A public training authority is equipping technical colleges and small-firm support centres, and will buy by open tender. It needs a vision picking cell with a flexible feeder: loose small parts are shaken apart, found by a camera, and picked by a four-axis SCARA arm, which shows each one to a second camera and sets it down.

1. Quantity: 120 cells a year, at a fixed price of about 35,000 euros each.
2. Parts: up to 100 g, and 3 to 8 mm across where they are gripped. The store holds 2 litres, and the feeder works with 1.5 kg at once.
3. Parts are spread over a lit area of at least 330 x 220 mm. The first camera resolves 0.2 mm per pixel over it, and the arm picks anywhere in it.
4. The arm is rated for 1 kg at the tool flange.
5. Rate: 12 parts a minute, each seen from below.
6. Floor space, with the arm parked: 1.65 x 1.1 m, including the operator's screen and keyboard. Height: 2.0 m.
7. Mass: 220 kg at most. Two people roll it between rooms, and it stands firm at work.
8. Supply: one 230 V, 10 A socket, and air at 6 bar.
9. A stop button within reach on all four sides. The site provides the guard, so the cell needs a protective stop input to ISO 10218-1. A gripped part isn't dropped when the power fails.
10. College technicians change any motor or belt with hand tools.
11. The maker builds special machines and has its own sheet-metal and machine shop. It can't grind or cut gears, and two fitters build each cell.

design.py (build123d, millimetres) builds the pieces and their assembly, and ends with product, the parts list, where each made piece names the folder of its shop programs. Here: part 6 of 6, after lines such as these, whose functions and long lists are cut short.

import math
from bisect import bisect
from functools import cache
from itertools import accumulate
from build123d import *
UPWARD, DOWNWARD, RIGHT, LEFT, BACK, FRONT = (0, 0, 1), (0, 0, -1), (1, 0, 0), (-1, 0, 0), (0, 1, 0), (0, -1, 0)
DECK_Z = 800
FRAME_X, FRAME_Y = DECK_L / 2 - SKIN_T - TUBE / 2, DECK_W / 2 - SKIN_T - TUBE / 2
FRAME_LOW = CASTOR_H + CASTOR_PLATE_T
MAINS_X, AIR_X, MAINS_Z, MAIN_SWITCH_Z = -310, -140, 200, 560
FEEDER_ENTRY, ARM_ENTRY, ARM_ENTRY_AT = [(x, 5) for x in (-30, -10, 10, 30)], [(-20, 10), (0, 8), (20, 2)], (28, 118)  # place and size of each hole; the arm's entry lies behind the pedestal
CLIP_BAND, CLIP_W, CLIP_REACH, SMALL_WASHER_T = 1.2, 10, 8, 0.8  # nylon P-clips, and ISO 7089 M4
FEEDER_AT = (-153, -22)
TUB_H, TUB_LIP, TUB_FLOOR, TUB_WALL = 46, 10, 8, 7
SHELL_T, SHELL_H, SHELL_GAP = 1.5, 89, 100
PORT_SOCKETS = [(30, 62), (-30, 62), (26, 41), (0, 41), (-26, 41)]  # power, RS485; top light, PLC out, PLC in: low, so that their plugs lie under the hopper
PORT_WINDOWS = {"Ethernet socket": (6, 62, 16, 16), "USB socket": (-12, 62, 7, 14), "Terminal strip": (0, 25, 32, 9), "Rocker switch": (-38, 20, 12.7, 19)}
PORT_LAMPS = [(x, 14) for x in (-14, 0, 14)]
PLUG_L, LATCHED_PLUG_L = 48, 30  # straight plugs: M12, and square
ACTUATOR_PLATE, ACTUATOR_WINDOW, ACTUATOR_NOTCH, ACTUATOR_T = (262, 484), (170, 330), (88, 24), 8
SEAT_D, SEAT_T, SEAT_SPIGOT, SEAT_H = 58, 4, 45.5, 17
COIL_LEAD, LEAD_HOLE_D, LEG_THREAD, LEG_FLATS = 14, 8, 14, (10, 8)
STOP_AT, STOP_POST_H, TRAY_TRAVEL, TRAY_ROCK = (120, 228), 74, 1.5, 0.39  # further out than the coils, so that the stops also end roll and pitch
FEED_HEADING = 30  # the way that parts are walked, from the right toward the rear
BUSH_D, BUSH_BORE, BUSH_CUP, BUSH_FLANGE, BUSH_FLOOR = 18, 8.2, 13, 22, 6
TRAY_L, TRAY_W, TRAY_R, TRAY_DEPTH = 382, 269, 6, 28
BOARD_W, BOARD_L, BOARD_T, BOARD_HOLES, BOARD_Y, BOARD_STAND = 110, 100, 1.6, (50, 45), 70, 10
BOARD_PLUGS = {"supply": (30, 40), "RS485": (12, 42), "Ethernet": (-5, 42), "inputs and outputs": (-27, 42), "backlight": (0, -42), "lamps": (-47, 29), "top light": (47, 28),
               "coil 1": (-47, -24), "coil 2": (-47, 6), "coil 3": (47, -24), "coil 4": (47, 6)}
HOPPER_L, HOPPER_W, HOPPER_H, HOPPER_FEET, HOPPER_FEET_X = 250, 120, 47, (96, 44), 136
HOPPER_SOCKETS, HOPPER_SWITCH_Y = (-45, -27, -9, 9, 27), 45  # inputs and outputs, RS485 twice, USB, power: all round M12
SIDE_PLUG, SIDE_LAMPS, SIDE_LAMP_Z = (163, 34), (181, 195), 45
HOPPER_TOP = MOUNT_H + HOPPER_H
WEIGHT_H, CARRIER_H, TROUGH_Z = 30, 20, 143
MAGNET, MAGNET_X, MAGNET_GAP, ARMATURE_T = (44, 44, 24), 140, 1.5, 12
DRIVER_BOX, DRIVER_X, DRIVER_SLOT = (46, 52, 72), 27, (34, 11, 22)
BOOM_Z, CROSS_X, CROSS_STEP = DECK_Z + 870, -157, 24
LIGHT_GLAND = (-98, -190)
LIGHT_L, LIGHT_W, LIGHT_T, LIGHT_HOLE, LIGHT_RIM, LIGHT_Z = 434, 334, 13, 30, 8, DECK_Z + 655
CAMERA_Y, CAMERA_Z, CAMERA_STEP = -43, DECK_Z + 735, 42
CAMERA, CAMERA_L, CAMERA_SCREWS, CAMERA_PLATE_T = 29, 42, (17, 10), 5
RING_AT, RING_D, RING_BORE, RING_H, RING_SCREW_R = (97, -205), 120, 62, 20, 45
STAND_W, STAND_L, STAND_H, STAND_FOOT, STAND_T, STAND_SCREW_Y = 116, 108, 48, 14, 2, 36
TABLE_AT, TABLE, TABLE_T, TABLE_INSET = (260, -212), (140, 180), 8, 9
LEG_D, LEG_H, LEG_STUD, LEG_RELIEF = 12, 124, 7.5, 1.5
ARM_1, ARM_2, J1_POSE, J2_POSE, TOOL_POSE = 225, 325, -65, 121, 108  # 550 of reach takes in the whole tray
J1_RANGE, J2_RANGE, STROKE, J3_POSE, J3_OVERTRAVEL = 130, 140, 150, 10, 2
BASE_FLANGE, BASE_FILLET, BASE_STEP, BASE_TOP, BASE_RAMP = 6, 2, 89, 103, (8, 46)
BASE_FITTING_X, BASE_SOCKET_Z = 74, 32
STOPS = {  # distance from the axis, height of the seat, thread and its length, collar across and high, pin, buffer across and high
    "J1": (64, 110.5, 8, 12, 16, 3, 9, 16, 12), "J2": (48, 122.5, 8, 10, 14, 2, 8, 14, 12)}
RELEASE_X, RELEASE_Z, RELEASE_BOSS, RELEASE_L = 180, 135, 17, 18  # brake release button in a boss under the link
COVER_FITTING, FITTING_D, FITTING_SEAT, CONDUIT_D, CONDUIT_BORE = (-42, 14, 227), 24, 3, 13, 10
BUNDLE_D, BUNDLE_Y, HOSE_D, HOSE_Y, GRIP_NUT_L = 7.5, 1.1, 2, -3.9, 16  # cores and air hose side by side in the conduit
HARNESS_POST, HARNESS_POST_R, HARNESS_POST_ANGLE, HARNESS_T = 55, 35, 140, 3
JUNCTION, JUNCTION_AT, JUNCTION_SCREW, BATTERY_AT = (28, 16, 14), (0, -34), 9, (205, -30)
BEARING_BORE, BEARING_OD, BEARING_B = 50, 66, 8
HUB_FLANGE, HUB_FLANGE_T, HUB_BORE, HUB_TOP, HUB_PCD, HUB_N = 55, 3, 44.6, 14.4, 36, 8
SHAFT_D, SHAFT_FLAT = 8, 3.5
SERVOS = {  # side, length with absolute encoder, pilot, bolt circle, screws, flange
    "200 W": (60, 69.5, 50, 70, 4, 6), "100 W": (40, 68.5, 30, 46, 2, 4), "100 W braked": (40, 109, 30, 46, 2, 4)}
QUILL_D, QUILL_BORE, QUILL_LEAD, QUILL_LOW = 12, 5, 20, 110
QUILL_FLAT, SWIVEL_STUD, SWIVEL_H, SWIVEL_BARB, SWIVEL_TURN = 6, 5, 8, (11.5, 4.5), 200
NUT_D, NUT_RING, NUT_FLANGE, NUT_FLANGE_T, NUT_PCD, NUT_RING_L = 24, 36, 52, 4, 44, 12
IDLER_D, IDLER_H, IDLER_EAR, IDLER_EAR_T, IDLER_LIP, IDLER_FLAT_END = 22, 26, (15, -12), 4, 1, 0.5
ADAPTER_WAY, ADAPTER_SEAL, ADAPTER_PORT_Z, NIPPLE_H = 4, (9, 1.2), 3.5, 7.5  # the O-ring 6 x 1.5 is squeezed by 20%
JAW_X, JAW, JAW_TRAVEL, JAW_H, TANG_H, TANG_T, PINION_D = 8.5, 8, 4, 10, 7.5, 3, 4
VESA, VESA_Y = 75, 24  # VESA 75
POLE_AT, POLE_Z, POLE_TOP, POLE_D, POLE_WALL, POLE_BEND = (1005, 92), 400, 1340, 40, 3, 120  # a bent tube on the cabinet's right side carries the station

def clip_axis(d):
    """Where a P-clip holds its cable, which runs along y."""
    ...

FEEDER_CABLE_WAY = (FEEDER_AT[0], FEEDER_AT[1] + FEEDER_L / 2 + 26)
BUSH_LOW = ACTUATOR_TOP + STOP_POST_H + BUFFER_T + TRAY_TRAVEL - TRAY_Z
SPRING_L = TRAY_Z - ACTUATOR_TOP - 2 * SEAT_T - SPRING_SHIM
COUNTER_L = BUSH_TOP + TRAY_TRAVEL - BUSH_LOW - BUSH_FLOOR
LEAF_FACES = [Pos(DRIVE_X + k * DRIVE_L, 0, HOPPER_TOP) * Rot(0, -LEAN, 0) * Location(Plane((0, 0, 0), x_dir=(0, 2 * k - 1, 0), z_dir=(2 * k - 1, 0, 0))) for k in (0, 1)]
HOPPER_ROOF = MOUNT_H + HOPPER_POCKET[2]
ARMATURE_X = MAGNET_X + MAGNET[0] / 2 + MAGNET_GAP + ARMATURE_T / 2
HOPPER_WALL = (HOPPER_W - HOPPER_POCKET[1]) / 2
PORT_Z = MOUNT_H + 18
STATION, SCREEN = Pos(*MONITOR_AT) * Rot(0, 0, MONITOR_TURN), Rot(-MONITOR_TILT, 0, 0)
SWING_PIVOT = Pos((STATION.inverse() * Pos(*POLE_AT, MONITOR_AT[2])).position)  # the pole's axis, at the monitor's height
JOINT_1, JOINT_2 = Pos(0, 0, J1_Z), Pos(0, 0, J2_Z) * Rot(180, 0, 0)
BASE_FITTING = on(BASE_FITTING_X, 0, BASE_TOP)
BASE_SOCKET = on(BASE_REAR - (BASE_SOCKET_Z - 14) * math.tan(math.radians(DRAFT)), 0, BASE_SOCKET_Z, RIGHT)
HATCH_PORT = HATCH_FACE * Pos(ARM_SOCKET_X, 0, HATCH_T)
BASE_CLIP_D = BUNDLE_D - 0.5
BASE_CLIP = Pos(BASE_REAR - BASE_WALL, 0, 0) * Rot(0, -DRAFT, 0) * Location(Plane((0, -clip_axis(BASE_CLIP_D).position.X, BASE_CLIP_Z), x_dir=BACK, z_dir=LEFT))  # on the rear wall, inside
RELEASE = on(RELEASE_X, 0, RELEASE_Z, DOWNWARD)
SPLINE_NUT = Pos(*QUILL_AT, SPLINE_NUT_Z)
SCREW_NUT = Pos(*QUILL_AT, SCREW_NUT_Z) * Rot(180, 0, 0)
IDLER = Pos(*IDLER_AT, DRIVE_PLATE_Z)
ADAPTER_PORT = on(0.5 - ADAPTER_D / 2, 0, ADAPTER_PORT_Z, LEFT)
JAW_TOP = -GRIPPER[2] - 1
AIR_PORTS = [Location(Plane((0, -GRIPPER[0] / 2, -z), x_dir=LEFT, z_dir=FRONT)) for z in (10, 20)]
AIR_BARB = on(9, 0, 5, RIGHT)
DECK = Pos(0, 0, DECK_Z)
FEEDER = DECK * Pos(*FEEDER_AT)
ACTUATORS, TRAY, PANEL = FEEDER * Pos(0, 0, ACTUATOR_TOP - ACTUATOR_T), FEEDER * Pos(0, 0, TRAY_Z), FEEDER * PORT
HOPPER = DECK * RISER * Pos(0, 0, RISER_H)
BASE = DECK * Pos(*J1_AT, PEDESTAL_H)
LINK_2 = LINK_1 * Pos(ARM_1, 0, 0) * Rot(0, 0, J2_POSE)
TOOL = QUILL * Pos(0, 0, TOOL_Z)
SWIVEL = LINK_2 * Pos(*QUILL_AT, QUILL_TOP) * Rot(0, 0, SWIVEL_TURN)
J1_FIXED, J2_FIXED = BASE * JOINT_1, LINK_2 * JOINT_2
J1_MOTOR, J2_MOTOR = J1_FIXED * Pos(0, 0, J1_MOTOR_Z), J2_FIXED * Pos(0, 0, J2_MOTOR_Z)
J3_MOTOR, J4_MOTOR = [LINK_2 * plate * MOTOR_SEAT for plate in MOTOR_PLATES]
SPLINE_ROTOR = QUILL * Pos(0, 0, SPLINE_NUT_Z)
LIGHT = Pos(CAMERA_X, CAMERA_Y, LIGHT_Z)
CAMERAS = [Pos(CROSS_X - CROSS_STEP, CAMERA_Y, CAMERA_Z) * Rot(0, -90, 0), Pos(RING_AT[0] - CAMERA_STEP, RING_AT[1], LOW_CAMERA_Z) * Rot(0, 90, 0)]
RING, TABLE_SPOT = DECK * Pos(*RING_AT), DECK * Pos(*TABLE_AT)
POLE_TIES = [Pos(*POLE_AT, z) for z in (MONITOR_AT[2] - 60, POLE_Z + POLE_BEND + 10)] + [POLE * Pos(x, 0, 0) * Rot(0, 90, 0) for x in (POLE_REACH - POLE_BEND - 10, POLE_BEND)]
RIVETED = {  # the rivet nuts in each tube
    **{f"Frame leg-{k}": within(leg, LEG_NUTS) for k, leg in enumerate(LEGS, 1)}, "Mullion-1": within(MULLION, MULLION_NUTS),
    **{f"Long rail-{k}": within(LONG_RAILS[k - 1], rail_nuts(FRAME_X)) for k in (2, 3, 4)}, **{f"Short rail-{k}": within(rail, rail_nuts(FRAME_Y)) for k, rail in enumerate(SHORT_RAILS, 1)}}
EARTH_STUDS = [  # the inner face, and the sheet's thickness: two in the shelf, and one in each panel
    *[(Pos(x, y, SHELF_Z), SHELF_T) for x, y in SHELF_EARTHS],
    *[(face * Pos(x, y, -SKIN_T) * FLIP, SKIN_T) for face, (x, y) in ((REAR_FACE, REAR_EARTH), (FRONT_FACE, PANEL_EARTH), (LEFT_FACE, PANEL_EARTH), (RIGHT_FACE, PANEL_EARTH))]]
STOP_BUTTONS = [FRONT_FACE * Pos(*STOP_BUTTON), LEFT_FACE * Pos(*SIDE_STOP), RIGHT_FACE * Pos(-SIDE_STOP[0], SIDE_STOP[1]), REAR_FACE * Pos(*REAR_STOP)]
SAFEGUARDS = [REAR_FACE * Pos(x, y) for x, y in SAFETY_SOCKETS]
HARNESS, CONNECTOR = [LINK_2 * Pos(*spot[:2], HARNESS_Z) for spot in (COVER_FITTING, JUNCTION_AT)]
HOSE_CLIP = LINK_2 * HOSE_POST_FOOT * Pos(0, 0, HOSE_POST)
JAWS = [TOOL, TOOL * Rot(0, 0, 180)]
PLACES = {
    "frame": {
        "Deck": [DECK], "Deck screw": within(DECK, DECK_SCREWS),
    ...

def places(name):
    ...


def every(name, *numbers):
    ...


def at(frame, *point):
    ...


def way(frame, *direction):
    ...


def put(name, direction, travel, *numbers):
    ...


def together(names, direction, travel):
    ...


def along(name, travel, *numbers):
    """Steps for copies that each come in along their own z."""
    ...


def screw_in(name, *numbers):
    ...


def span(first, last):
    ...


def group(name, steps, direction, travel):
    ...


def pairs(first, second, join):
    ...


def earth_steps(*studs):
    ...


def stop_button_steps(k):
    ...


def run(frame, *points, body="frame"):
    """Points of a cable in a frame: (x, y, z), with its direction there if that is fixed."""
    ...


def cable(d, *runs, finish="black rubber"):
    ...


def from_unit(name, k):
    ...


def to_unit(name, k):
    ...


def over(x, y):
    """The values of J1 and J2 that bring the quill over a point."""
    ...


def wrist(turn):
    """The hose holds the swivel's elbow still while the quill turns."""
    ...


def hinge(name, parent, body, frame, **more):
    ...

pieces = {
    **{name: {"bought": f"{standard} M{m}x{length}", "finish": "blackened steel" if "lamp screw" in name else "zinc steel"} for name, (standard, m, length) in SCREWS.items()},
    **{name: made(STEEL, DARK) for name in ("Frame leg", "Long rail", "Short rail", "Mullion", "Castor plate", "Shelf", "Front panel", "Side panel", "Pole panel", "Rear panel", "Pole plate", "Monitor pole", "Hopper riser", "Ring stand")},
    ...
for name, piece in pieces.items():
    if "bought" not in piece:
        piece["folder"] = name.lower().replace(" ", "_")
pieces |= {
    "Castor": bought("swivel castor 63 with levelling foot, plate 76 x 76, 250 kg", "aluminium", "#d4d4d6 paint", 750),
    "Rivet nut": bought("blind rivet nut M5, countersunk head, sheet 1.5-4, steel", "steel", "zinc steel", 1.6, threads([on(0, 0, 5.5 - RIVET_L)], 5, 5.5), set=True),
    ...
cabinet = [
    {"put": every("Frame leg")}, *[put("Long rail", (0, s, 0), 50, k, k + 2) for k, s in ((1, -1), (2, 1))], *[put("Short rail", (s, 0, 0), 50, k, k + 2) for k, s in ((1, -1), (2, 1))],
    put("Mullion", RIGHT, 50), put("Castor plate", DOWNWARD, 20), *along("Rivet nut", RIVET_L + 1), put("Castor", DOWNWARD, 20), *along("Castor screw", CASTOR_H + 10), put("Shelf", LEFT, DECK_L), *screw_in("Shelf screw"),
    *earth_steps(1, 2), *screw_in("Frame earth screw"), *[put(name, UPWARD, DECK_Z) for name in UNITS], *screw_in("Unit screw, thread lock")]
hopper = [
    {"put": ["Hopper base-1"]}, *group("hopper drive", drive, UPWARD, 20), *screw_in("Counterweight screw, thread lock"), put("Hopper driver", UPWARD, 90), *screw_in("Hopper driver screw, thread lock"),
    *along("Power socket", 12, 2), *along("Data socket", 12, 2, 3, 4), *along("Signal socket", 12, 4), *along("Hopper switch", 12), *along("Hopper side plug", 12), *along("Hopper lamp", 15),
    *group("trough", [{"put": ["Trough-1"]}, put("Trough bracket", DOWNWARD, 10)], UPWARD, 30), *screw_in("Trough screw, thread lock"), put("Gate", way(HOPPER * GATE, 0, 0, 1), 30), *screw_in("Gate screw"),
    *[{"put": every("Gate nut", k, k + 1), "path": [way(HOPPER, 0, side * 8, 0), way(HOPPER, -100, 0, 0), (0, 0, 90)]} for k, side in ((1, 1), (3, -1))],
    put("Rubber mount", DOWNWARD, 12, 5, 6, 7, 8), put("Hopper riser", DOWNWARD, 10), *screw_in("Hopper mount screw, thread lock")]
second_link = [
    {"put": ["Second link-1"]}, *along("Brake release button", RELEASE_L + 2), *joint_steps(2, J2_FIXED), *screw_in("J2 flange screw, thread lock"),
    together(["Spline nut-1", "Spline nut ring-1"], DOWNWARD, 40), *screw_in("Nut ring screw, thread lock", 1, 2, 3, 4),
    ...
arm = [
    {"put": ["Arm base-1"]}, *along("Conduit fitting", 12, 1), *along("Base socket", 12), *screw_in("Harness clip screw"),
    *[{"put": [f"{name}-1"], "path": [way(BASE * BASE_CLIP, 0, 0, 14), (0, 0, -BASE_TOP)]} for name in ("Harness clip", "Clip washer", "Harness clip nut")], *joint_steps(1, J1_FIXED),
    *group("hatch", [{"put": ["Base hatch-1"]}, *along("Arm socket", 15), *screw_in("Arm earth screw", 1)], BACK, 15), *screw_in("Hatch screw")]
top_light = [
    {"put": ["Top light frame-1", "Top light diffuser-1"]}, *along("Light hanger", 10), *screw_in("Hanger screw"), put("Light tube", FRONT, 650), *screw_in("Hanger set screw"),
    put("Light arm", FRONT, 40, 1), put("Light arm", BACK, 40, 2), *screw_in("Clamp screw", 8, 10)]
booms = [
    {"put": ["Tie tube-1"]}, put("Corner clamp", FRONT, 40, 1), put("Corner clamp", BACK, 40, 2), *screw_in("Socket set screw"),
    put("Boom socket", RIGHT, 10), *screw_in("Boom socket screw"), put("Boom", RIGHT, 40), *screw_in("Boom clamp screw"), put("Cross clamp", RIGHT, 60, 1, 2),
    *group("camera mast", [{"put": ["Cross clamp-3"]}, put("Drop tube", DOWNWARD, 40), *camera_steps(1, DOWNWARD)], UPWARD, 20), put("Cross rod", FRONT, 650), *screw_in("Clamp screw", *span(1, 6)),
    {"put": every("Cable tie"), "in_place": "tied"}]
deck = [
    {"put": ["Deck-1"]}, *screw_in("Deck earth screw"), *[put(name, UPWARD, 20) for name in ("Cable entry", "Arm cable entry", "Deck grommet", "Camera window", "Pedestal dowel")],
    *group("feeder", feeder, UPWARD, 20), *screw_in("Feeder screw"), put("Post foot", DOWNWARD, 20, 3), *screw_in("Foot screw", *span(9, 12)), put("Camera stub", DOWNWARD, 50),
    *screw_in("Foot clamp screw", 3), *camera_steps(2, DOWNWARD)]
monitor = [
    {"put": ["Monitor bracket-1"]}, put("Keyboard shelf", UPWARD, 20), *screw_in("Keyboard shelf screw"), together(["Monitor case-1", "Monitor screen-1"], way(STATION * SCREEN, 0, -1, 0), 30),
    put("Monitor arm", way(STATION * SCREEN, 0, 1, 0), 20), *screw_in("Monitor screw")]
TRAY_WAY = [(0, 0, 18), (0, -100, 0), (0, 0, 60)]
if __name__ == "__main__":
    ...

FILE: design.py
    order = [
        *group("cabinet", cabinet, UPWARD, 50), *group("deck", deck, UPWARD, 120), *screw_in("Deck screw"), *group("hopper", hopper, UPWARD, 60), *screw_in("Riser screw"),
        *along("Power plug", 12), *along("Data plug", 12), *along("Signal plug", 12), *along("Socket cap", 12, *span(1, 5)), *along("Ethernet plug", 12),
        {"put": ["Tray floor-1"], "path": TRAY_WAY}, *screw_in("Floor screw, thread lock"),
        {"group": "rim", "steps": [{"put": ["Tray rim-1"]}, put("Floor gasket", DOWNWARD, 10)]}, {"put": ["@rim"], "path": TRAY_WAY}, put("Rim washer", UPWARD, 10), *screw_in("Rim screw, thread lock"),
        *group("pedestal", [{"put": ["Pedestal foot-1"]}, put("Pedestal tube", UPWARD, 20), put("Pedestal top", UPWARD, 20), put("Base dowel", UPWARD, 12)], UPWARD, 20),
        put("Pedestal washer", UPWARD, 5), *screw_in("Pedestal screw"),
        *group("ring light", [{"put": ["Ring stand-1"]}, together(["Ring light housing-1", "Ring light diffuser-1"], UPWARD, 10), *screw_in("Ring light screw")], UPWARD, 20), *screw_in("Ring stand screw"),
        put("Pillar", UPWARD, 20, 5, 6, 7, 8), put("Table top", UPWARD, 20), *screw_in("Pillar screw", 5, 6, 7, 8), *group("arm base", arm, UPWARD, 60), *screw_in("Base screw"), *along("Arm plug", 12),
        *group("links", second_link, UPWARD, 40), *screw_in("Hub screw, thread lock", *span(1, HUB_N)), *along("Joint cap", 10, 1),
        put("Post foot", UPWARD, 20, 1, 2), *screw_in("Foot screw", *span(1, 8)), put("Front post", UPWARD, 50), put("Rear post", UPWARD, 50), *screw_in("Foot clamp screw", 1, 2),
        *group("top light", top_light, UPWARD, 360), *screw_in("Clamp screw", 7, 9), *group("booms", booms, UPWARD, 340), *screw_in("Corner clamp screw"),
        *group("front panel", [{"put": ["Front panel-1"]}, *stop_button_steps(1), *along("Reset button", 35), *along("Switch nut", 35, 6), *earth_steps(4)], FRONT, 40),
        *group("left panel", [{"put": ["Side panel-1"]}, *stop_button_steps(2), *earth_steps(5)], LEFT, 40), *group("right panel", [{"put": ["Pole panel-1"]}, *stop_button_steps(3), *earth_steps(6)], RIGHT, 40),
        *group("rear panel", [{"put": ["Rear panel-1"]}, *along("Recessed handle", 25), *stop_button_steps(4), *along("Main switch", 35), *along("Switch nut", 35, 5), *along("Cord gland", 15), *along("Gland nut", 15),
                              *along("Safety socket", 12), *along("Socket nut", 10, 6, 7), *along("Socket cap", 12, 6, 7), *earth_steps(3)], BACK, 40),
        *screw_in("Panel screw"), *along("Grommet", 10), *group("pole", [{"put": ["Pole plate-1"]}, put("Monitor pole", RIGHT, 20)], RIGHT, 20), *screw_in("Pole screw"),
        *group("monitor", monitor, UPWARD, 100), *screw_in("Monitor arm clamp screw"), put("Pole cap", UPWARD, 15), put("Keyboard", UPWARD, 20), {"put": every("Pole cable tie"), "in_place": "tied"}]

    joins = [
        *[[f"{rail}-{k + level}", f"Frame leg-{leg}", "weld"] for rail, ends in (("Long rail", ((3, 4), (1, 2))), ("Short rail", ((2, 3), (1, 4)))) for level in (0, 2) for k, legs in enumerate(ends, 1) for leg in legs],  # MIG fillets
        *pairs(every("Short rail", 2, 4), ["Mullion-1"], "weld"), *pairs(every("Short rail", 3, 4), ["Long rail-3"], "weld"), ["Monitor pole-1", "Pole plate-1", "weld"],
        ["Monitor arm-1", "Monitor pole-1", "clamp"], ["Pole cap-1", "Monitor pole-1", "press"], *pairs(every("Pole cable tie"), ["Monitor pole-1"], "tie"),
        ["Finger pin-1", "Short finger-1", "glue"], *pairs(every("Boom socket"), every("Boom"), "clamp"),
        *pairs(every("Castor plate"), every("Frame leg", 3, 2, 4, 1), "weld"), *pairs(["Pedestal foot-1", "Pedestal top-1"], ["Pedestal tube-1"], "weld"),
        *pairs(every("Recessed handle"), ["Rear panel-1"], "snap"), *pairs(every("Grommet"), ["Side panel-1", "Pole panel-1", "Rear panel-1"], "snap"),
        *pairs([f"{name}-1" for name in PORT_WINDOWS], ["Connector plate-1"], "snap"), *pairs(every("Signal lamp"), ["Connector plate-1"], "snap"), *pairs(every("Clinch nut"), ["Feeder shell-1"], "press"),
        *pairs(every("Rivet nut"), [tube for tube, nuts in RIVETED.items() for _ in nuts], "stake"), *pairs(every("Guide bush"), ["Moving frame-1"], "press"),
        *pairs(every("Lead grommet"), ["Actuator plate-1"], "press"), *pairs(every("Tray buffer"), every("Guide screw, thread lock"), "press"), *pairs(every("Post foot"), ["Front post-1", "Rear post-1", "Camera stub-1"], "clamp"),
        *pairs(every("Corner clamp") + every("Light arm"), ["Front post-1", "Rear post-1"] * 2, "clamp"), *pairs(every("Light arm"), ["Light tube-1"], "clamp"),
        *pairs(every("Cross clamp"), [*every("Boom"), "Drop tube-1"], "clamp"), *pairs(every("Cross clamp"), ["Cross rod-1"], "clamp"), *pairs(every("Camera clamp"), ["Drop tube-1", "Camera stub-1"], "clamp"),
        *pairs(every("Cable tie"), ["Boom-1", "Cross rod-1"], "tie"), ["Keyboard-1", "Keyboard shelf-1", "rests"], ["Encoder battery-1", "Drive plate-1", "glue"],  # hook-and-loop tape
        ["Tool adapter-1", "Quill-1", "clamp"], ["Tool dowel-1", "Tool adapter-1", "press"], *[[f"{axis} stop buffer-1", f"{axis} stop pin-1", "press"] for axis in STOPS],
        ["Floor gasket-1", "Tray rim-1", "press"], ["Camera window-1", "Deck-1", "glue"], *pairs(every("Trough bracket"), ["Trough-1"], "weld"),
        *pairs(every("Bush circlip"), every("Guide bush"), "snap"), ["Ethernet plug-1", "Ethernet socket-1", "snap"], ["Arm socket-1", "Base hatch-1", "snap"], ["Arm plug-1", "Arm socket-1", "snap"],
        *pairs(["Cable entry-1", "Arm cable entry-1", "Deck grommet-1", *every("Pedestal dowel")], ["Deck-1"], "press"), *pairs(every("Base dowel"), ["Pedestal top-1"], "press"), *pairs(every("Hub dowel"), every("Output hub"), "press"),
        *pairs(every("Hopper lamp"), ["Hopper base-1"], "glue"), *pairs(every("Quill buffer"), ["Quill-1"], "press"), *pairs(every("Stop collar"), ["Quill-1"], "clamp"),
        *pairs(every("Joint cap"), ["First link-1"], "press"), ["V-ring-1", "First link-1", "press"],
        *pairs(every("Idler bearing outer ring"), ["Idler housing-1"], "press"), *pairs(every("Idler bearing inner ring"), ["Idler shaft-1"], "press")]  # on the shaft a push fit

    # Supply rails
    #   230 V 10 A: cord > main switch > breaker in the safety block; from there to the 24 V supply and to the arm controller (800 W).
    #   Earth: cord > safety block > stud in the shelf; from the shelf's two studs a lead each to deck, frame and all four panels. The arm's earth core runs from its controller
    #     to a screw in the base's hatch, and on through the conduit to one in the second link.
    #   24 V 25 A: supply > safety block > a fuse for each branch: vision computer (2.7 A) with monitor and both cameras; light controller (4 A) with top light and ring light;
    #     and, through the contactors, feeder (10 A) and hopper (4.2 A). In each of these two, plus runs over its switch, and a black lead takes 0 V back to the power socket.
    #   5 V 0.2 A, made on the driver board: its controller, the RS485 line and the Ethernet socket.
    # Drivers and inputs
    #   Arm: a power cable, a signal cable and the hose come up through the deck behind the pedestal, to one plug in the base's flank.
    #   J1 motor (1.6 A, 4.8 A peak) and its encoder: two leads from the base's socket.
    #   J2, J3 and J4 motors (1.1 A, 3.3 A peak), their encoders and the J3 brake (24 V 0.3 A): loose 600 V ETFE cores in the conduit, from the base's socket to the harness connector,
    #     and from there a lead to each plug. Nine phases and three brake cores of 0.25 mm2, an earth of 0.75, four screened pairs and the battery's pair make a bundle of 7.5;
    #     with the hose it fills half the bore. A P-clip in the base and the cord grip on the link hold it, and it lies slack from each to its contacts.
    #   Encoder battery 3.6 V: to the harness connector; from there in the encoder leads to J2, J3 and J4, and by its pair down the conduit, over the base's socket, to J1's encoder.
    #   Brake release button: the third brake core brings 24 V that no stop cuts; while the button is held it feeds the J3 brake through a diode, and the quill can be pushed up by hand.
    #   Gripper: works air at 6 bar > check valve > two-coil valve on two outputs of the arm controller > hose in the conduit > clip at mid-stroke > swivel elbow > the quill's bore >
    #     O-ring in the adapter > short hose > speed controller in the upper port. A spring opens it when the valve vents; the valve stays as it is without power, so a part is not let go.
    #   Four voice coils (1 A, 3 A peak): one H-bridge each on the driver board. Backlight (1.25 A): a transistor on the same board.
    #   Top light and ring light: the vision computer sets and fires both by a lead to the light controller; the feeder's board also triggers the top light, in turn with its backlight.
    #   Hopper magnet and lamps: the hopper's driver, set by the feeder over RS485.
    #   Four stop buttons, one on each side of the cabinet: both contacts of each to the safety controller. It opens the vibrators' contactors and has the arm controller brake all axes at once;
    #     after 0.5 s it opens the safe torque off inputs, and the J3 brake closes. If the mains fail, the dynamic brake shorts the windings. Nothing restarts until the reset button is pressed.
    #   Guard socket (ISO 10218-1 protective stop): two channels from the site's door switch or light curtain stop the cell in the same way; with nothing plugged in, it doesn't run by itself.
    #   Enabling socket, on other pins: with the guard open, the arm moves at 250 mm/s at most while a three-position switch is held.
    GREY, GREEN, BLUE = "grey rubber", "green rubber", "blue plastic"
    SHELF_STUD, FRONT_STUD, *PANEL_STUDS = [face for face, _ in EARTH_STUDS]
    LEFT_INLET, RIGHT_INLET, AIR_INLET, MAINS_INLET = places("Grommet") + places("Cord gland")
    BOARD, SLOT = places("Driver board")[0], DECK * Pos(*FEEDER_CABLE_WAY)
    BOOM_TIE, ROD_TIE = places("Cable tie")
    POLES = [(1, "red rubber"), (-1, "black rubber")]
    ETHERNET, USB, TERMINALS, ROCKER = [window[:2] for window in PORT_WINDOWS.values()]

    def down_the_post(k):
        """Behind the front post, over the deck's edge and in at the left panel."""
        x, y = 2 - FRAME_X + 4.6 * k, 18 - FRAME_Y
        return [*run(DECK, (x, y, 600, DOWNWARD), (x, y, 110, DOWNWARD), (-397, y + 4.6 * k, 45), (-410, y + 4.6 * k + 4, -20), (-432, -200 + 4.6 * k, -225)),
                *run(LEFT_INLET, (-4.6 * k, 0, 8, DOWNWARD), (-4.6 * k, 0, -20, DOWNWARD))]

    def top_camera_lead(k):
        s, top = 2 * k + 1, BOOM_Z - DECK_Z
        return [*run(CAMERAS[0], (CAMERA_L / 2 + 8, 6 * s, CAMERA_STEP + 3, RIGHT)), *run(DECK, (-219, -56 + 4 * s, top - 52), (-191, -92, top + 10 + 2.4 * s)),
                *run(ROD_TIE, (2.4 * s, 13, 0, DOWNWARD)), *run(DECK, (-180, -250, top + 22 + 2.4 * s)), *run(BOOM_TIE, (2.4 * s, 13, 0, DOWNWARD)),
                *run(DECK, (-320, -286 + 2.4 * s, top + 18), (-378, -285 + 2.4 * s, top + 26), (-410, -285 + 2.4 * s, top - 2), (-396, -283 + 2.4 * s, top - 50)), *down_the_post(k)]

    def to_arm(hole, rise):
        """Up through the deck behind the pedestal, and round into the arm's plug."""
        x = ARM_ENTRY[hole][0]
        return [*run(places("Arm cable entry")[0], (x, 0, -50, UPWARD), (x, 0, 2, UPWARD)), *run(BASE * HATCH_PORT, (-x / 3, rise - 46 - 2 * hole, LATCHED_PLUG_L + 46 + 2 * hole, BACK), (0, rise, LATCHED_PLUG_L, DOWNWARD))]

    def from_hatch(x, rise):
        return run(BASE * HATCH_PORT, (x, rise, -10, DOWNWARD))

    def from_feeder(x, y, length, hole):
        """From a plug on the connector plate round and down through the deck."""
        return [*run(PANEL, (x, y, SHELL_T + length, UPWARD), (x, y / 2 + 7, SHELL_T + length + y / 2 - 5, FRONT)), *run(SLOT, (FEEDER_ENTRY[hole][0], 0, 2, DOWNWARD), (FEEDER_ENTRY[hole][0], 0, -30, DOWNWARD))]

    def earth(stud, turn, end, height):
        """From a lug between the nuts of a stud in the shelf."""
        return cable(3, run(stud * Rot(0, 0, turn), (4, 0, 7, RIGHT), (22, 0, 40, UPWARD), (22, 0, 130, UPWARD)), run(end, (0, 0, 50, DOWNWARD), (0, 0, height, DOWNWARD)), finish=GREEN)

    def to_hopper(y):
        return run(HOPPER, (150, y, -40, LEFT), (-PLUG_L, y, -40, LEFT), (-PLUG_L - 36, y, -4, UPWARD), (-PLUG_L, y, PORT_Z, RIGHT))

    def in_fitting(y, *heights):
        return run(HARNESS, *[(0, y, z, DOWNWARD) for z in heights], body="second link")

    def from_junction(y, z):
        """Out of the harness connector's front end."""
        return run(CONNECTOR, (JUNCTION[0] / 2 - 1, y, -z, RIGHT), body="second link")

    def under_junction(x, y, heading):
        return run(CONNECTOR, (x, y, -JUNCTION[2], heading), body="second link")

    def to_plug(motor, kind, row, side, body="second link"):
        """Row 0 is the encoder's plug, row 1 the windings'."""
        width, length = SERVOS[kind][:2]
        return run(motor, (width / 2 + 2.8, 7 * side, 7 + 17 * row - length, (0, -side, 0)), body=body)

    def in_cover(*points):
        return run(LINK_2, *points, body="second link")

    def on_board(plug, sense, aside=0):
        x, y = BOARD_PLUGS[plug]
        return run(BOARD, (x + aside, y, BOARD_T + 7, (0, 0, sense)))

    def behind_panel(x, y, depth):
        return run(PANEL, (x, y, SHELL_T - depth, DOWNWARD))

    def link(a, b):
        """A short lead between two parts of the connector plate."""
        return cable(1.5, behind_panel(*a), run(PANEL, ((a[0] + b[0]) / 2, (a[1] + b[1]) / 2, -18), (*b[:2], SHELL_T - b[2], UPWARD)), finish=GREY)

    cables = [
        cable(9, run(MAINS_INLET, (0, 4.5 - FRAME_LOW - MAINS_Z, 600, DOWNWARD), (0, 4.5 - FRAME_LOW - MAINS_Z, 260, DOWNWARD), (0, 0, 32, DOWNWARD), (0, 0, -14, DOWNWARD), (0, 150, -75, BACK), (0, MAIN_SWITCH_Z - MAINS_Z - 5, -30, UPWARD))),
        cable(8, run(places("Main switch")[0], (0, 5, -30, DOWNWARD)), to_unit("Safety block", 0)),
        cable(7, from_unit("Safety block", 1), to_unit("Power supply", 0)), cable(8, from_unit("Safety block", 2), to_unit("Arm controller", 0)),
        cable(3, from_unit("Safety block", 3), run(SHELF_STUD, (0, 0, 100, DOWNWARD), (0, 0, 12, DOWNWARD)), finish=GREEN),
        earth(SHELF_STUD, -90, places("Deck earth screw")[0], 5), earth(SHELF_STUD, 150, places("Frame earth screw")[0], 5),
        *[earth(stud, turn, panel, 14) for (stud, turn), panel in zip(((SHELF_STUD, 0), (FRONT_STUD, -60), (SHELF_STUD, -150), (FRONT_STUD, 90)), PANEL_STUDS)],
        *[cable(5, run(button, (0, 0, -30, DOWNWARD), (-100, -60, -200)), to_unit("Safety block", k), finish=GREY) for button, k in zip(STOP_BUTTONS, (4, 12, 13, 14))],
        *[cable(5, run(socket, (0, 0, -8, DOWNWARD), (-20, 170, -70, BACK)), to_unit("Safety block", k), finish=GREY) for socket, k in zip(SAFEGUARDS, (15, 16))],
        cable(4, run(places("Reset button")[0], (0, 0, -30, DOWNWARD), (-80, -60, -200)), to_unit("Safety block", 11), finish=GREY), cable(5, from_unit("Safety block", 10), to_unit("Arm controller", 3), finish=GREY),
        cable(7, from_unit("Power supply", 1), to_unit("Safety block", 5), finish=GREY), cable(5, from_unit("Safety block", 8), to_unit("Vision computer", 0), finish=GREY),
        cable(5, from_unit("Safety block", 9), to_unit("Light controller", 0), finish=GREY), cable(5, from_unit("Vision computer", 1), to_unit("Arm controller", 1), finish=GREY),
        cable(4, from_unit("Arm controller", 2), to_unit("Gripper valve", 0), finish=GREY), cable(4, from_unit("Vision computer", 7), to_unit("Light controller", 3), finish=GREY),
        cable(6, run(AIR_INLET, (0, 3 - FRAME_LOW - MAINS_Z, 600, DOWNWARD), (0, 3 - FRAME_LOW - MAINS_Z, 260, DOWNWARD), (0, 0, 20, DOWNWARD), (0, 0, -10, DOWNWARD), (-20, 130, -70)), to_unit("Gripper valve", 1), finish=BLUE),
        cable(6, run(STATION * SCREEN, (100, VESA_Y, -40, BACK)), run(STATION * SWING_PIVOT, (-110, 18, -24), (-50, 18, -10, RIGHT)), *[run(tie, (0, POLE_D / 2 + 3, 0, DOWNWARD)) for tie in POLE_TIES],
              run(RIGHT_INLET, (0, 0, 30, DOWNWARD), (0, 0, -15, DOWNWARD)), to_unit("Vision computer", 8)),  # monitor

        *[cable(4.5, top_camera_lead(k), to_unit("Vision computer", 3 + k)) for k in (-1, 0)],
        cable(4, run(LIGHT, (*LIGHT_GLAND, LIGHT_T + 10, UPWARD), (LIGHT_GLAND[0] - 24, LIGHT_GLAND[1] - 18, LIGHT_T + 24)), down_the_post(1), to_unit("Light controller", 1)),
        *[cable(4.5, run(CAMERAS[1], (CAMERA_L / 2 + 8, 6 * s, CAMERA_STEP + 3, RIGHT)), to_unit("Vision computer", k)) for s, k in ((-1, 4), (1, 5))],
        cable(4, run(RING, (0, RING_D / 2, STAND_H + 7.5, BACK), (0, RING_D / 2 + 30, 20, DOWNWARD), (0, RING_D / 2 + 30, -40, DOWNWARD)), to_unit("Light controller", 2)),

        cable(5, from_feeder(*PORT_SOCKETS[0], PLUG_L, 0), to_unit("Safety block", 6)), cable(4, from_feeder(*PORT_SOCKETS[2], PLUG_L, 1), to_unit("Light controller", 4), finish=GREY),
        cable(5, from_feeder(*ETHERNET, LATCHED_PLUG_L, 2), to_unit("Vision computer", 6), finish=GREY), cable(4, run(PANEL, (*PORT_SOCKETS[1], SHELL_T + PLUG_L, UPWARD)), to_hopper(HOPPER_SOCKETS[2])),
        cable(5, from_unit("Safety block", 7), run(SLOT, (FEEDER_ENTRY[3][0], 0, -40, UPWARD), (FEEDER_ENTRY[3][0], 0, 2, UPWARD)), to_hopper(HOPPER_SOCKETS[4])),
        cable(3, behind_panel(*PORT_SOCKETS[0], 8), run(PANEL, (0, 50, -40), (ROCKER[0], ROCKER[1] + 4, -8.5, UPWARD)), finish="red rubber"),
        cable(3, behind_panel(ROCKER[0], ROCKER[1] - 4, 10), run(FEEDER, (32, 222, 34), (28, 180, 52)), on_board("supply", -1, -2), finish="red rubber"),
        cable(3, behind_panel(PORT_SOCKETS[0][0], PORT_SOCKETS[0][1] + 3.5, 8), run(FEEDER, (-20, 218, 70), (24, 170, 68)), on_board("supply", -1, 2), finish="black rubber"),
        *[cable(2.5, behind_panel(x, y, depth), run(FEEDER, (-x * 0.7, 222, max(y, 36)), (-x / 2, 180, 40 + y / 3)), on_board(plug, -1), finish=GREY)
          for plug, x, y, depth in (("RS485", *PORT_SOCKETS[1], 8), ("Ethernet", *ETHERNET, 10), ("inputs and outputs", *TERMINALS, 10), ("lamps", *PORT_LAMPS[2], 8), ("top light", *PORT_SOCKETS[2], 8))],
        link((*USB, 10), (ETHERNET[0] - 4, ETHERNET[1], 10)),  # USB socket to the serial bridge
        *[link((x, y, 8), (x / 3 + 4, TERMINALS[1], 10)) for x, y in PORT_SOCKETS[3:]],  # PLC out and PLC in, to the terminal strip
        *[link((*a, 8), (*b, 8)) for a, b in zip(PORT_LAMPS, PORT_LAMPS[1:])],
        cable(3, on_board("backlight", 1), run(FEEDER, (0, 0, TUB_FLOOR + LEG_H, UPWARD)), finish=GREY),
        *[cable(2.5, on_board(f"coil {k}", 1), run(FEEDER, (i * 66, BOARD_Y + j * 40, 40), (i * 58, j * 150, 13, (0, j, 0)), (i * 59, j * 200, 12)),
                run(places("Voice coil stator")[k - 1], (-i * COIL_LEAD, 0, -SEAT_H - ACTUATOR_T, UPWARD), (-i * COIL_LEAD, 0, 0, UPWARD)), finish=GREY) for k, (i, j) in enumerate(((-1, -1), (-1, 1), (1, -1), (1, 1)), 1)],
        *[cable(2, run(HOPPER, (8, y, PORT_Z, RIGHT), (19, 0.65 * y, PORT_Z + 4), (DRIVER_X, y / 9, HOPPER_ROOF, UPWARD), (DRIVER_X, y / 9, HOPPER_TOP, UPWARD)), finish=finish)
          for y, finish in zip((*HOPPER_SOCKETS, HOPPER_SWITCH_Y), [GREY] * 4 + ["black rubber", GREY])],
        cable(2, run(HOPPER, (8, HOPPER_SOCKETS[4], PORT_Z - 3, RIGHT), (17, (HOPPER_SOCKETS[4] + HOPPER_SWITCH_Y) / 2, PORT_Z - 4, BACK), (8, HOPPER_SWITCH_Y, PORT_Z - 3, LEFT)), finish="red rubber"),
        cable(3, run(HOPPER, *[(x, 0, HOPPER_TOP + WEIGHT_H + 14, RIGHT) for x in (DRIVER_X + DRIVER_BOX[0] / 2, MAGNET_X - MAGNET[0] / 2)]), finish=GREY),
        *[cable(1.5, run(HOPPER, (x, 12 - HOPPER_W / 2, SIDE_LAMP_Z, BACK), (x, HOPPER_WALL - HOPPER_W / 2, SIDE_LAMP_Z, BACK), (x - 20, -16 + 3 * k, SIDE_LAMP_Z - 4, LEFT), (DRIVER_X + 18, 3 * k - 4, SIDE_LAMP_Z - 4, LEFT),
                         (DRIVER_X + 4, 3 * k - 1.5, HOPPER_ROOF, UPWARD), (DRIVER_X + 4, 3 * k - 1.5, HOPPER_TOP, UPWARD)), finish=GREY) for k, x in enumerate(SIDE_LAMPS)],

        cable(10, from_unit("Arm controller", 6), to_arm(0, -12)), cable(8, from_unit("Arm controller", 7), to_arm(1, 2), finish=GREY), cable(HOSE_D, from_unit("Gripper valve", 2), to_arm(2, 13), finish=BLUE),
        *[cable(3 + 1.5 * row, from_hatch(2.5, 4 * row - 11), to_plug(J1_MOTOR, "200 W", row, 1, "frame")) for row in (0, 1)],
        *[cable(1.2, from_hatch(4.5, s - 18), run(BASE, (42 + s, 18, 19 + s), (43 + s, 5, 11 + s)), run(J1_MOTOR, (35, 0, 7 + 2 * s - SERVOS["200 W"][1], LEFT)), finish=finish) for s, finish in POLES],
        cable(3, from_hatch(-3, -6), run(BASE, (59, 17, BASE_SOCKET_Z + 3)), run(BASE * BASE_SOCKET, (0, 0, -8, UPWARD)), finish=GREY),
        cable(2, from_hatch(-3, 1), run(BASE, (47, 31, 46), (53, 31, 38)), run(places("Arm earth screw")[0], (0, 0, 2.2, DOWNWARD)), finish=GREEN),
        cable(BUNDLE_D, from_hatch(0, -15), run(BASE, (50, 15, 32), (72, 2, 43)), run(BASE * BASE_CLIP * clip_axis(BASE_CLIP_D), (0, CLIP_W / 2, 0, FRONT), (0, -CLIP_W / 2, 0, FRONT)),
              run(BASE * BASE_FITTING, (BUNDLE_Y, 0, -8, UPWARD), (BUNDLE_Y, 0, 10, UPWARD))),
        cable(HOSE_D, from_hatch(0, 13), run(BASE, (56, 9, 66)), run(BASE * BASE_FITTING, (HOSE_Y, 0, -12, UPWARD), (HOSE_Y, 0, 10, UPWARD)), finish=BLUE),
        cable(CONDUIT_D, run(BASE, (BASE_FITTING_X, 0, BASE_TOP + 10, UPWARD), (BASE_FITTING_X - 6, 12, 195, (-0.08, 0.15, 1))), run(BASE, (-10, 152, 361, (-0.48, 0.88, 0)), body="first link"), in_fitting(0, HARNESS_T + 24, HARNESS_T + 10)),
        cable(BUNDLE_D, in_fitting(BUNDLE_Y, HARNESS_T + 10, -GRIP_NUT_L), in_cover((-48, 0, 177), (-41, -23, 170), (-22, -40, 176)), under_junction(4, 0, (0.6, 0, 1))),
        *[cable(3, from_junction(5 - 2 * row, 3 + 5 * row), in_cover((27 - 4 * row, -24, 219 - 10 * row)), to_plug(J2_MOTOR, "100 W", row, 1)) for row in (0, 1)],
        *[cable(3 + row / 2, from_junction(1, 3 + 5 * row), in_cover((100, -29, 226 - 8 * row), (180 + 2 * row, -20, 252 - 13 * row)), to_plug(J4_MOTOR, "100 W", row, -1)) for row in (0, 1)],
        *[cable(3 + row, from_junction(-3.5, 3 + 5 * row), in_cover((100, -36, 223 - 7 * row), (200, -32, 249 - 10 * row), (238, -14, 291 - 16 * row)), to_plug(J3_MOTOR, "100 W braked", row, -1)) for row in (0, 1)],
        cable(2, under_junction(9, -5, DOWNWARD), in_cover((6, -46, 180)), run(places("Arm earth screw")[1], (-3.8, 0, 1.2, RIGHT), body="second link"), finish=GREEN),
        *[cable(1.2, under_junction(11, 3 + s, DOWNWARD), in_cover((40, -30 + s, 186), (RELEASE_X - 25, 2 * s - 4, 174)), run(LINK_2 * RELEASE, (0, -2 * s, -RELEASE_L, UPWARD), body="second link"), finish=finish) for s, finish in POLES],
        *[cable(1.2, from_junction(2 * s, 12.5), in_cover((110, -34 + 2 * s, 208), (194, -34 + 2 * s, 226)), run(places("Encoder battery")[0], (2 * s - 4, 2, 16, DOWNWARD), body="second link"), finish=finish) for s, finish in POLES],
        cable(HOSE_D, in_fitting(HOSE_Y, HARNESS_T + 10, -GRIP_NUT_L), in_cover((-40, -15, 189), (-27, -34, 192), (0, -46, 197), (100, -45, 208), (203, -41, 223), (240, -40, 237), (293, -32, 275, UPWARD)),
              run(HOSE_CLIP * clip_axis(HOSE_D), (0, -CLIP_W / 2, 0, BACK), (0, CLIP_W / 2, 0, BACK), body="second link"), finish=BLUE),
        # From the clip the hose runs free, in a loop of 130 beside the J3 motor; at each end of the stroke it bends to R 35, and at mid-stroke to R 12
        cable(HOSE_D, run(HOSE_CLIP * clip_axis(HOSE_D), (0, CLIP_W / 2, 0, BACK), body="second link"), run(SWIVEL, (SWIVEL_BARB[0], 0, SWIVEL_BARB[1], LEFT), body="swivel"), finish=BLUE),
        cable(HOSE_D, run(TOOL * ADAPTER_PORT, (0, 0, NIPPLE_H, UPWARD), body="quill"), run(TOOL, (-32, -11, -4), body="quill"), run(TOOL * AIR_PORTS[0] * AIR_BARB, (0, 0, 0, DOWNWARD), body="quill"), finish=BLUE),
    ]

    OVER_RING, J3_ENDS = over(*RING_AT), [J3_POSE - STROKE - J3_OVERTRAVEL, J3_POSE + J3_OVERTRAVEL]
    FAR_PICK = (FEEDER_AT[0] - TRAY_W / 2 + 20, FEEDER_AT[1] - TRAY_L / 2 + 20)  # in the corner that lies farthest from the arm
    TRAY_PIVOT = at(TRAY, 0, 0, BUSH_LOW + BUSH_FLOOR / 2)
    product = {
        "name": "Flexible feeder vision picking cell with SCARA robot arm",
        "yearly": 120,
        "pieces": pieces,
        "bodies": {body: [f"{name}-{sum(len(PLACES[b].get(name, ())) for b in list(PLACES)[:k]) + i + 1}" for name, spots in held.items() for i in range(len(spots))] for k, (body, held) in enumerate(PLACES.items())},
        "joins": joins,

        "joints": [
            # The ranges are the arm's own; in the cell, the controller's zones keep the tool off hopper, posts, feeder and table
            hinge("J1", "frame", "first link", J1_FIXED, range=[-J1_RANGE - J1_POSE, J1_RANGE - J1_POSE]), hinge("J1 rotor", "frame", "J1 rotor", J1_FIXED),
            hinge("J2", "first link", "second link", J2_FIXED, range=[-J2_RANGE - J2_POSE, J2_RANGE - J2_POSE]), hinge("J2 rotor", "second link", "J2 rotor", J2_FIXED),
            hinge("J4", "second link", "spline nut", SPLINE_ROTOR, range=[-360, 360]), hinge("idler", "second link", "idler", LINK_2 * IDLER), hinge("J4 rotor", "second link", "J4 rotor", J4_MOTOR),
            {"name": "J3", "type": "slide", "on": "spline nut", "moves": "quill", "at": at(SPLINE_ROTOR, 0, 0, 0), "axis": UPWARD, "range": J3_ENDS, "after": OVER_RING},  # the controller stops short of each end by the overtravel
            hinge("screw nut", "second link", "screw nut", LINK_2 * SCREW_NUT), hinge("J3 rotor", "second link", "J3 rotor", J3_MOTOR), hinge("pinion", "quill", "pinion", TOOL * Pos(0, 0, JAW_TOP + 4)),
            hinge("swivel", "quill", "swivel", SWIVEL * Pos(0, 0, SWIVEL_BARB[1])),
            *[{"name": name, "type": "slide", "on": "quill", "moves": body, "at": at(jaw, 0, JAW_X, JAW_TOP), "axis": way(jaw, 0, -1, 0), "range": [0, JAW_TRAVEL]} for name, body, jaw in zip(("grip", "right jaw"), ("left jaw", "right jaw"), JAWS)],
            # Each coil has its own bridge, so the tray bounces, and rocks about any level axis 42 under its floor; the joint has the axis that feeds the arm
            {"name": "tray", "type": "turn-slide", "on": "frame", "moves": "tray", "at": TRAY_PIVOT, "axis": UPWARD, "about": way(Rot(0, 0, FEED_HEADING), *BACK),
             "range": {"slide": [-TRAY_TRAVEL, TRAY_TRAVEL], "turn": [-TRAY_ROCK, TRAY_ROCK]}},
            {"name": "hopper", "type": "slide", "on": "frame", "moves": "trough", "at": at(HOPPER, ARMATURE_X, 0, TROUGH_Z - CARRIER_H - MAGNET[2] / 2), "axis": way(HOPPER * LEAF_FACES[1], 0, 0, 1), "range": [-0.5, 0.5]}],  # a short arc on two leaf springs
        "stops": [
            {"joint": "J3", "at": J3_ENDS[1], "between": ["Quill buffer-1", "Spline nut-1"]}, {"joint": "J3", "at": J3_ENDS[0], "between": ["Quill buffer-2", "Screw nut-1"]},
            {"joint": "tray.slide", "at": -TRAY_TRAVEL, "between": ["Guide bush-1", "Tray buffer-1"]}, {"joint": "tray.slide", "at": TRAY_TRAVEL, "between": ["Guide bush-1", "Spring washer-1"]},
            *[{"joint": "grip", "at": end, "between": ["Gripper jaw-1", "Gripper body-1"]} for end in (0, JAW_TRAVEL)]],
        "couples": [
            {"follows": "J1 rotor", "drive": "J1", "ratio": -50, "between": ["Wave generator-1", "Flexspline-1"], "unit": True},
            {"follows": "J2 rotor", "drive": "J2", "ratio": 50, "between": ["Wave generator-2", "Flexspline-2"], "unit": True},
            {"follows": "screw nut", "drive": "J3", "ratio": -360 / QUILL_LEAD, "between": ["Screw nut-1", "Quill-1"], "unit": True},
            {"follows": "J3 rotor", "drive": "screw nut", "between": ["J3 motor pulley-1", "Screw pulley-1"], "belt": "J3 belt-1"},
            {"follows": "idler", "drive": "J4", "between": ["Small idler pulley-1", "Spline pulley-1"], "belt": "J4 spline belt-1"},
            {"follows": "J4 rotor", "drive": "idler", "between": ["J4 motor pulley-1", "Large idler pulley-1"], "belt": "J4 motor belt-1"},
            {"follows": "pinion", "drive": "grip", "ratio": -math.degrees(2 / PINION_D), "between": ["Gripper pinion-1", "Gripper jaw-1"], "unit": True},
            {"follows": "right jaw", "drive": "pinion", "ratio": -math.radians(PINION_D / 2), "between": ["Gripper jaw-2", "Gripper pinion-1"], "unit": True}],
        "springs": [
            *[{"copy": copy, "from": ["frame", at(p, 0, 0, 0)], "to": ["tray", at(p, 0, 0, SPRING_L)]} for copy, p in zip(every("Tray spring"), places("Tray spring"))],
            *[{"copy": copy, "from": ["tray", at(p, 0, 0, 0)], "to": ["frame", at(p, 0, 0, COUNTER_L)]} for copy, p in zip(every("Counter spring"), places("Counter spring"))]],
        "bends": [[leaf, piece] for k, leaf in enumerate(every("Leaf spring"), 1) for piece in ("Carrier-1", f"Leaf clamp-{k + 2}")],
        "drives": [
            {"joint": "J1", "by": ["J1 motor-1", "J1 motor shaft-1"], "rated": 16, "peak": 34, "speed": 450},
            {"joint": "J2", "by": ["J2 motor-1", "J2 motor shaft-1"], "rated": 12, "peak": 30, "speed": 600},
            {"joint": "J3", "by": ["J3 motor-1", "J3 motor shaft-1"], "rated": 100, "peak": 300, "speed": 1100, "brake": True, "with": "J4"},
            {"joint": "J4", "by": ["J4 motor-1", "J4 motor shaft-1"], "rated": 2, "peak": 4, "speed": 2400},
            {"joint": "grip", "by": ["Gripper body-1", "Gripper jaw-1"], "rated": 55, "peak": 55, "speed": 60},  # at 6 bar, less its spring
            {"joint": "tray.slide", "by": ["Voice coil stator-1", "Voice coil mover-1"], "rated": 100, "peak": 300, "speed": 280, "with": "tray.turn"},  # the four coils together
            {"joint": "tray.turn", "by": ["Voice coil stator-4", "Voice coil mover-4"], "rated": 10.5, "peak": 32, "speed": 70, "with": "tray.slide"},  # the rear pair against the front
            {"joint": "hopper", "by": ["Hopper magnet-1", "Hopper armature-1"], "rated": 40, "peak": 40, "speed": 160}],
        "tools": [{"on": "Tool adapter-1", "at": at(TOOL, 0, 0, 0), "payload_kg": 1}],
        "carries": [{"on": ["Tray floor-1"], "newtons": 15}],
        "tolerances": {
            "Idler shaft": {"features": [{"at": (0, SHAFT_D / 2, IDLER_H / 2), "size": "js6"}]},
            "Output hub": {"features": [{"at": (BEARING_BORE / 2, 0, -BEARING_B / 2), "size": "h6"}]},
            "Arm base": {"features": [{"at": at(JOINT_1, BEARING_OD / 2, 0, -BEARING_B / 2), "size": "H7"}]},
            "Second link": {"features": [{"at": at(JOINT_2, BEARING_OD / 2, 0, -BEARING_B / 2), "size": "H7"}, {"at": at(SPLINE_NUT, NUT_RING / 2, 0, NUT_RING_L - 2), "size": "H7"}]},
            "Drive plate": {"features": [{"at": at(SCREW_NUT, NUT_RING / 2, 0, NUT_RING_L - 2), "size": "H7"}]}},
        "cables": cables,  # the gripper's air runs in the blue hoses among them
        "order": order,
        "show": [
            {"move": {"hopper": 0.5, "tray.slide": TRAY_TRAVEL}, "seconds": 0.15}, {"move": {"hopper": -0.5, "tray.slide": -TRAY_TRAVEL}, "seconds": 0.15}, {"move": {"hopper": 0, "tray.slide": 0}, "seconds": 0.1},
            *[{"move": {"tray.slide": 0.85 * s, "tray.turn": 0.16 * s}, "seconds": 0.1} for s in (1, -1, 1, -1, 0)],
            {"light": True, "seconds": 0.2}, {"move": {"J3": J3_POSE}, "seconds": 0.1}, {"move": {**over(*FAR_PICK), **wrist(60)}, "seconds": 1}, {"move": {"J3": -30}, "seconds": 0.3}, {"move": {"grip": JAW_TRAVEL}, "seconds": 0.2},
            {"move": {"J3": J3_POSE}, "seconds": 0.3}, {"move": {**OVER_RING, **wrist(-90)}, "seconds": 1}, {"move": {"J3": -115}, "seconds": 0.5}, {"move": {"J3": J3_POSE}, "seconds": 0.4},
            {"move": {**over(*TABLE_AT), **wrist(180)}, "seconds": 0.6}, {"move": {"J3": -63}, "seconds": 0.4}, {"move": {"grip": 0}, "seconds": 0.2}, {"move": {"J3": J3_POSE}, "seconds": 0.3},
            {"move": {"J1": 0, "J2": 0, **wrist(0)}, "seconds": 1.1}, {"move": {"J3": 0}, "seconds": 0.1}],
        "spec": {"grams": 190000, "volts": 230, "watts": 1500},  # the mass is an estimate for the cell with its cabinet
    }
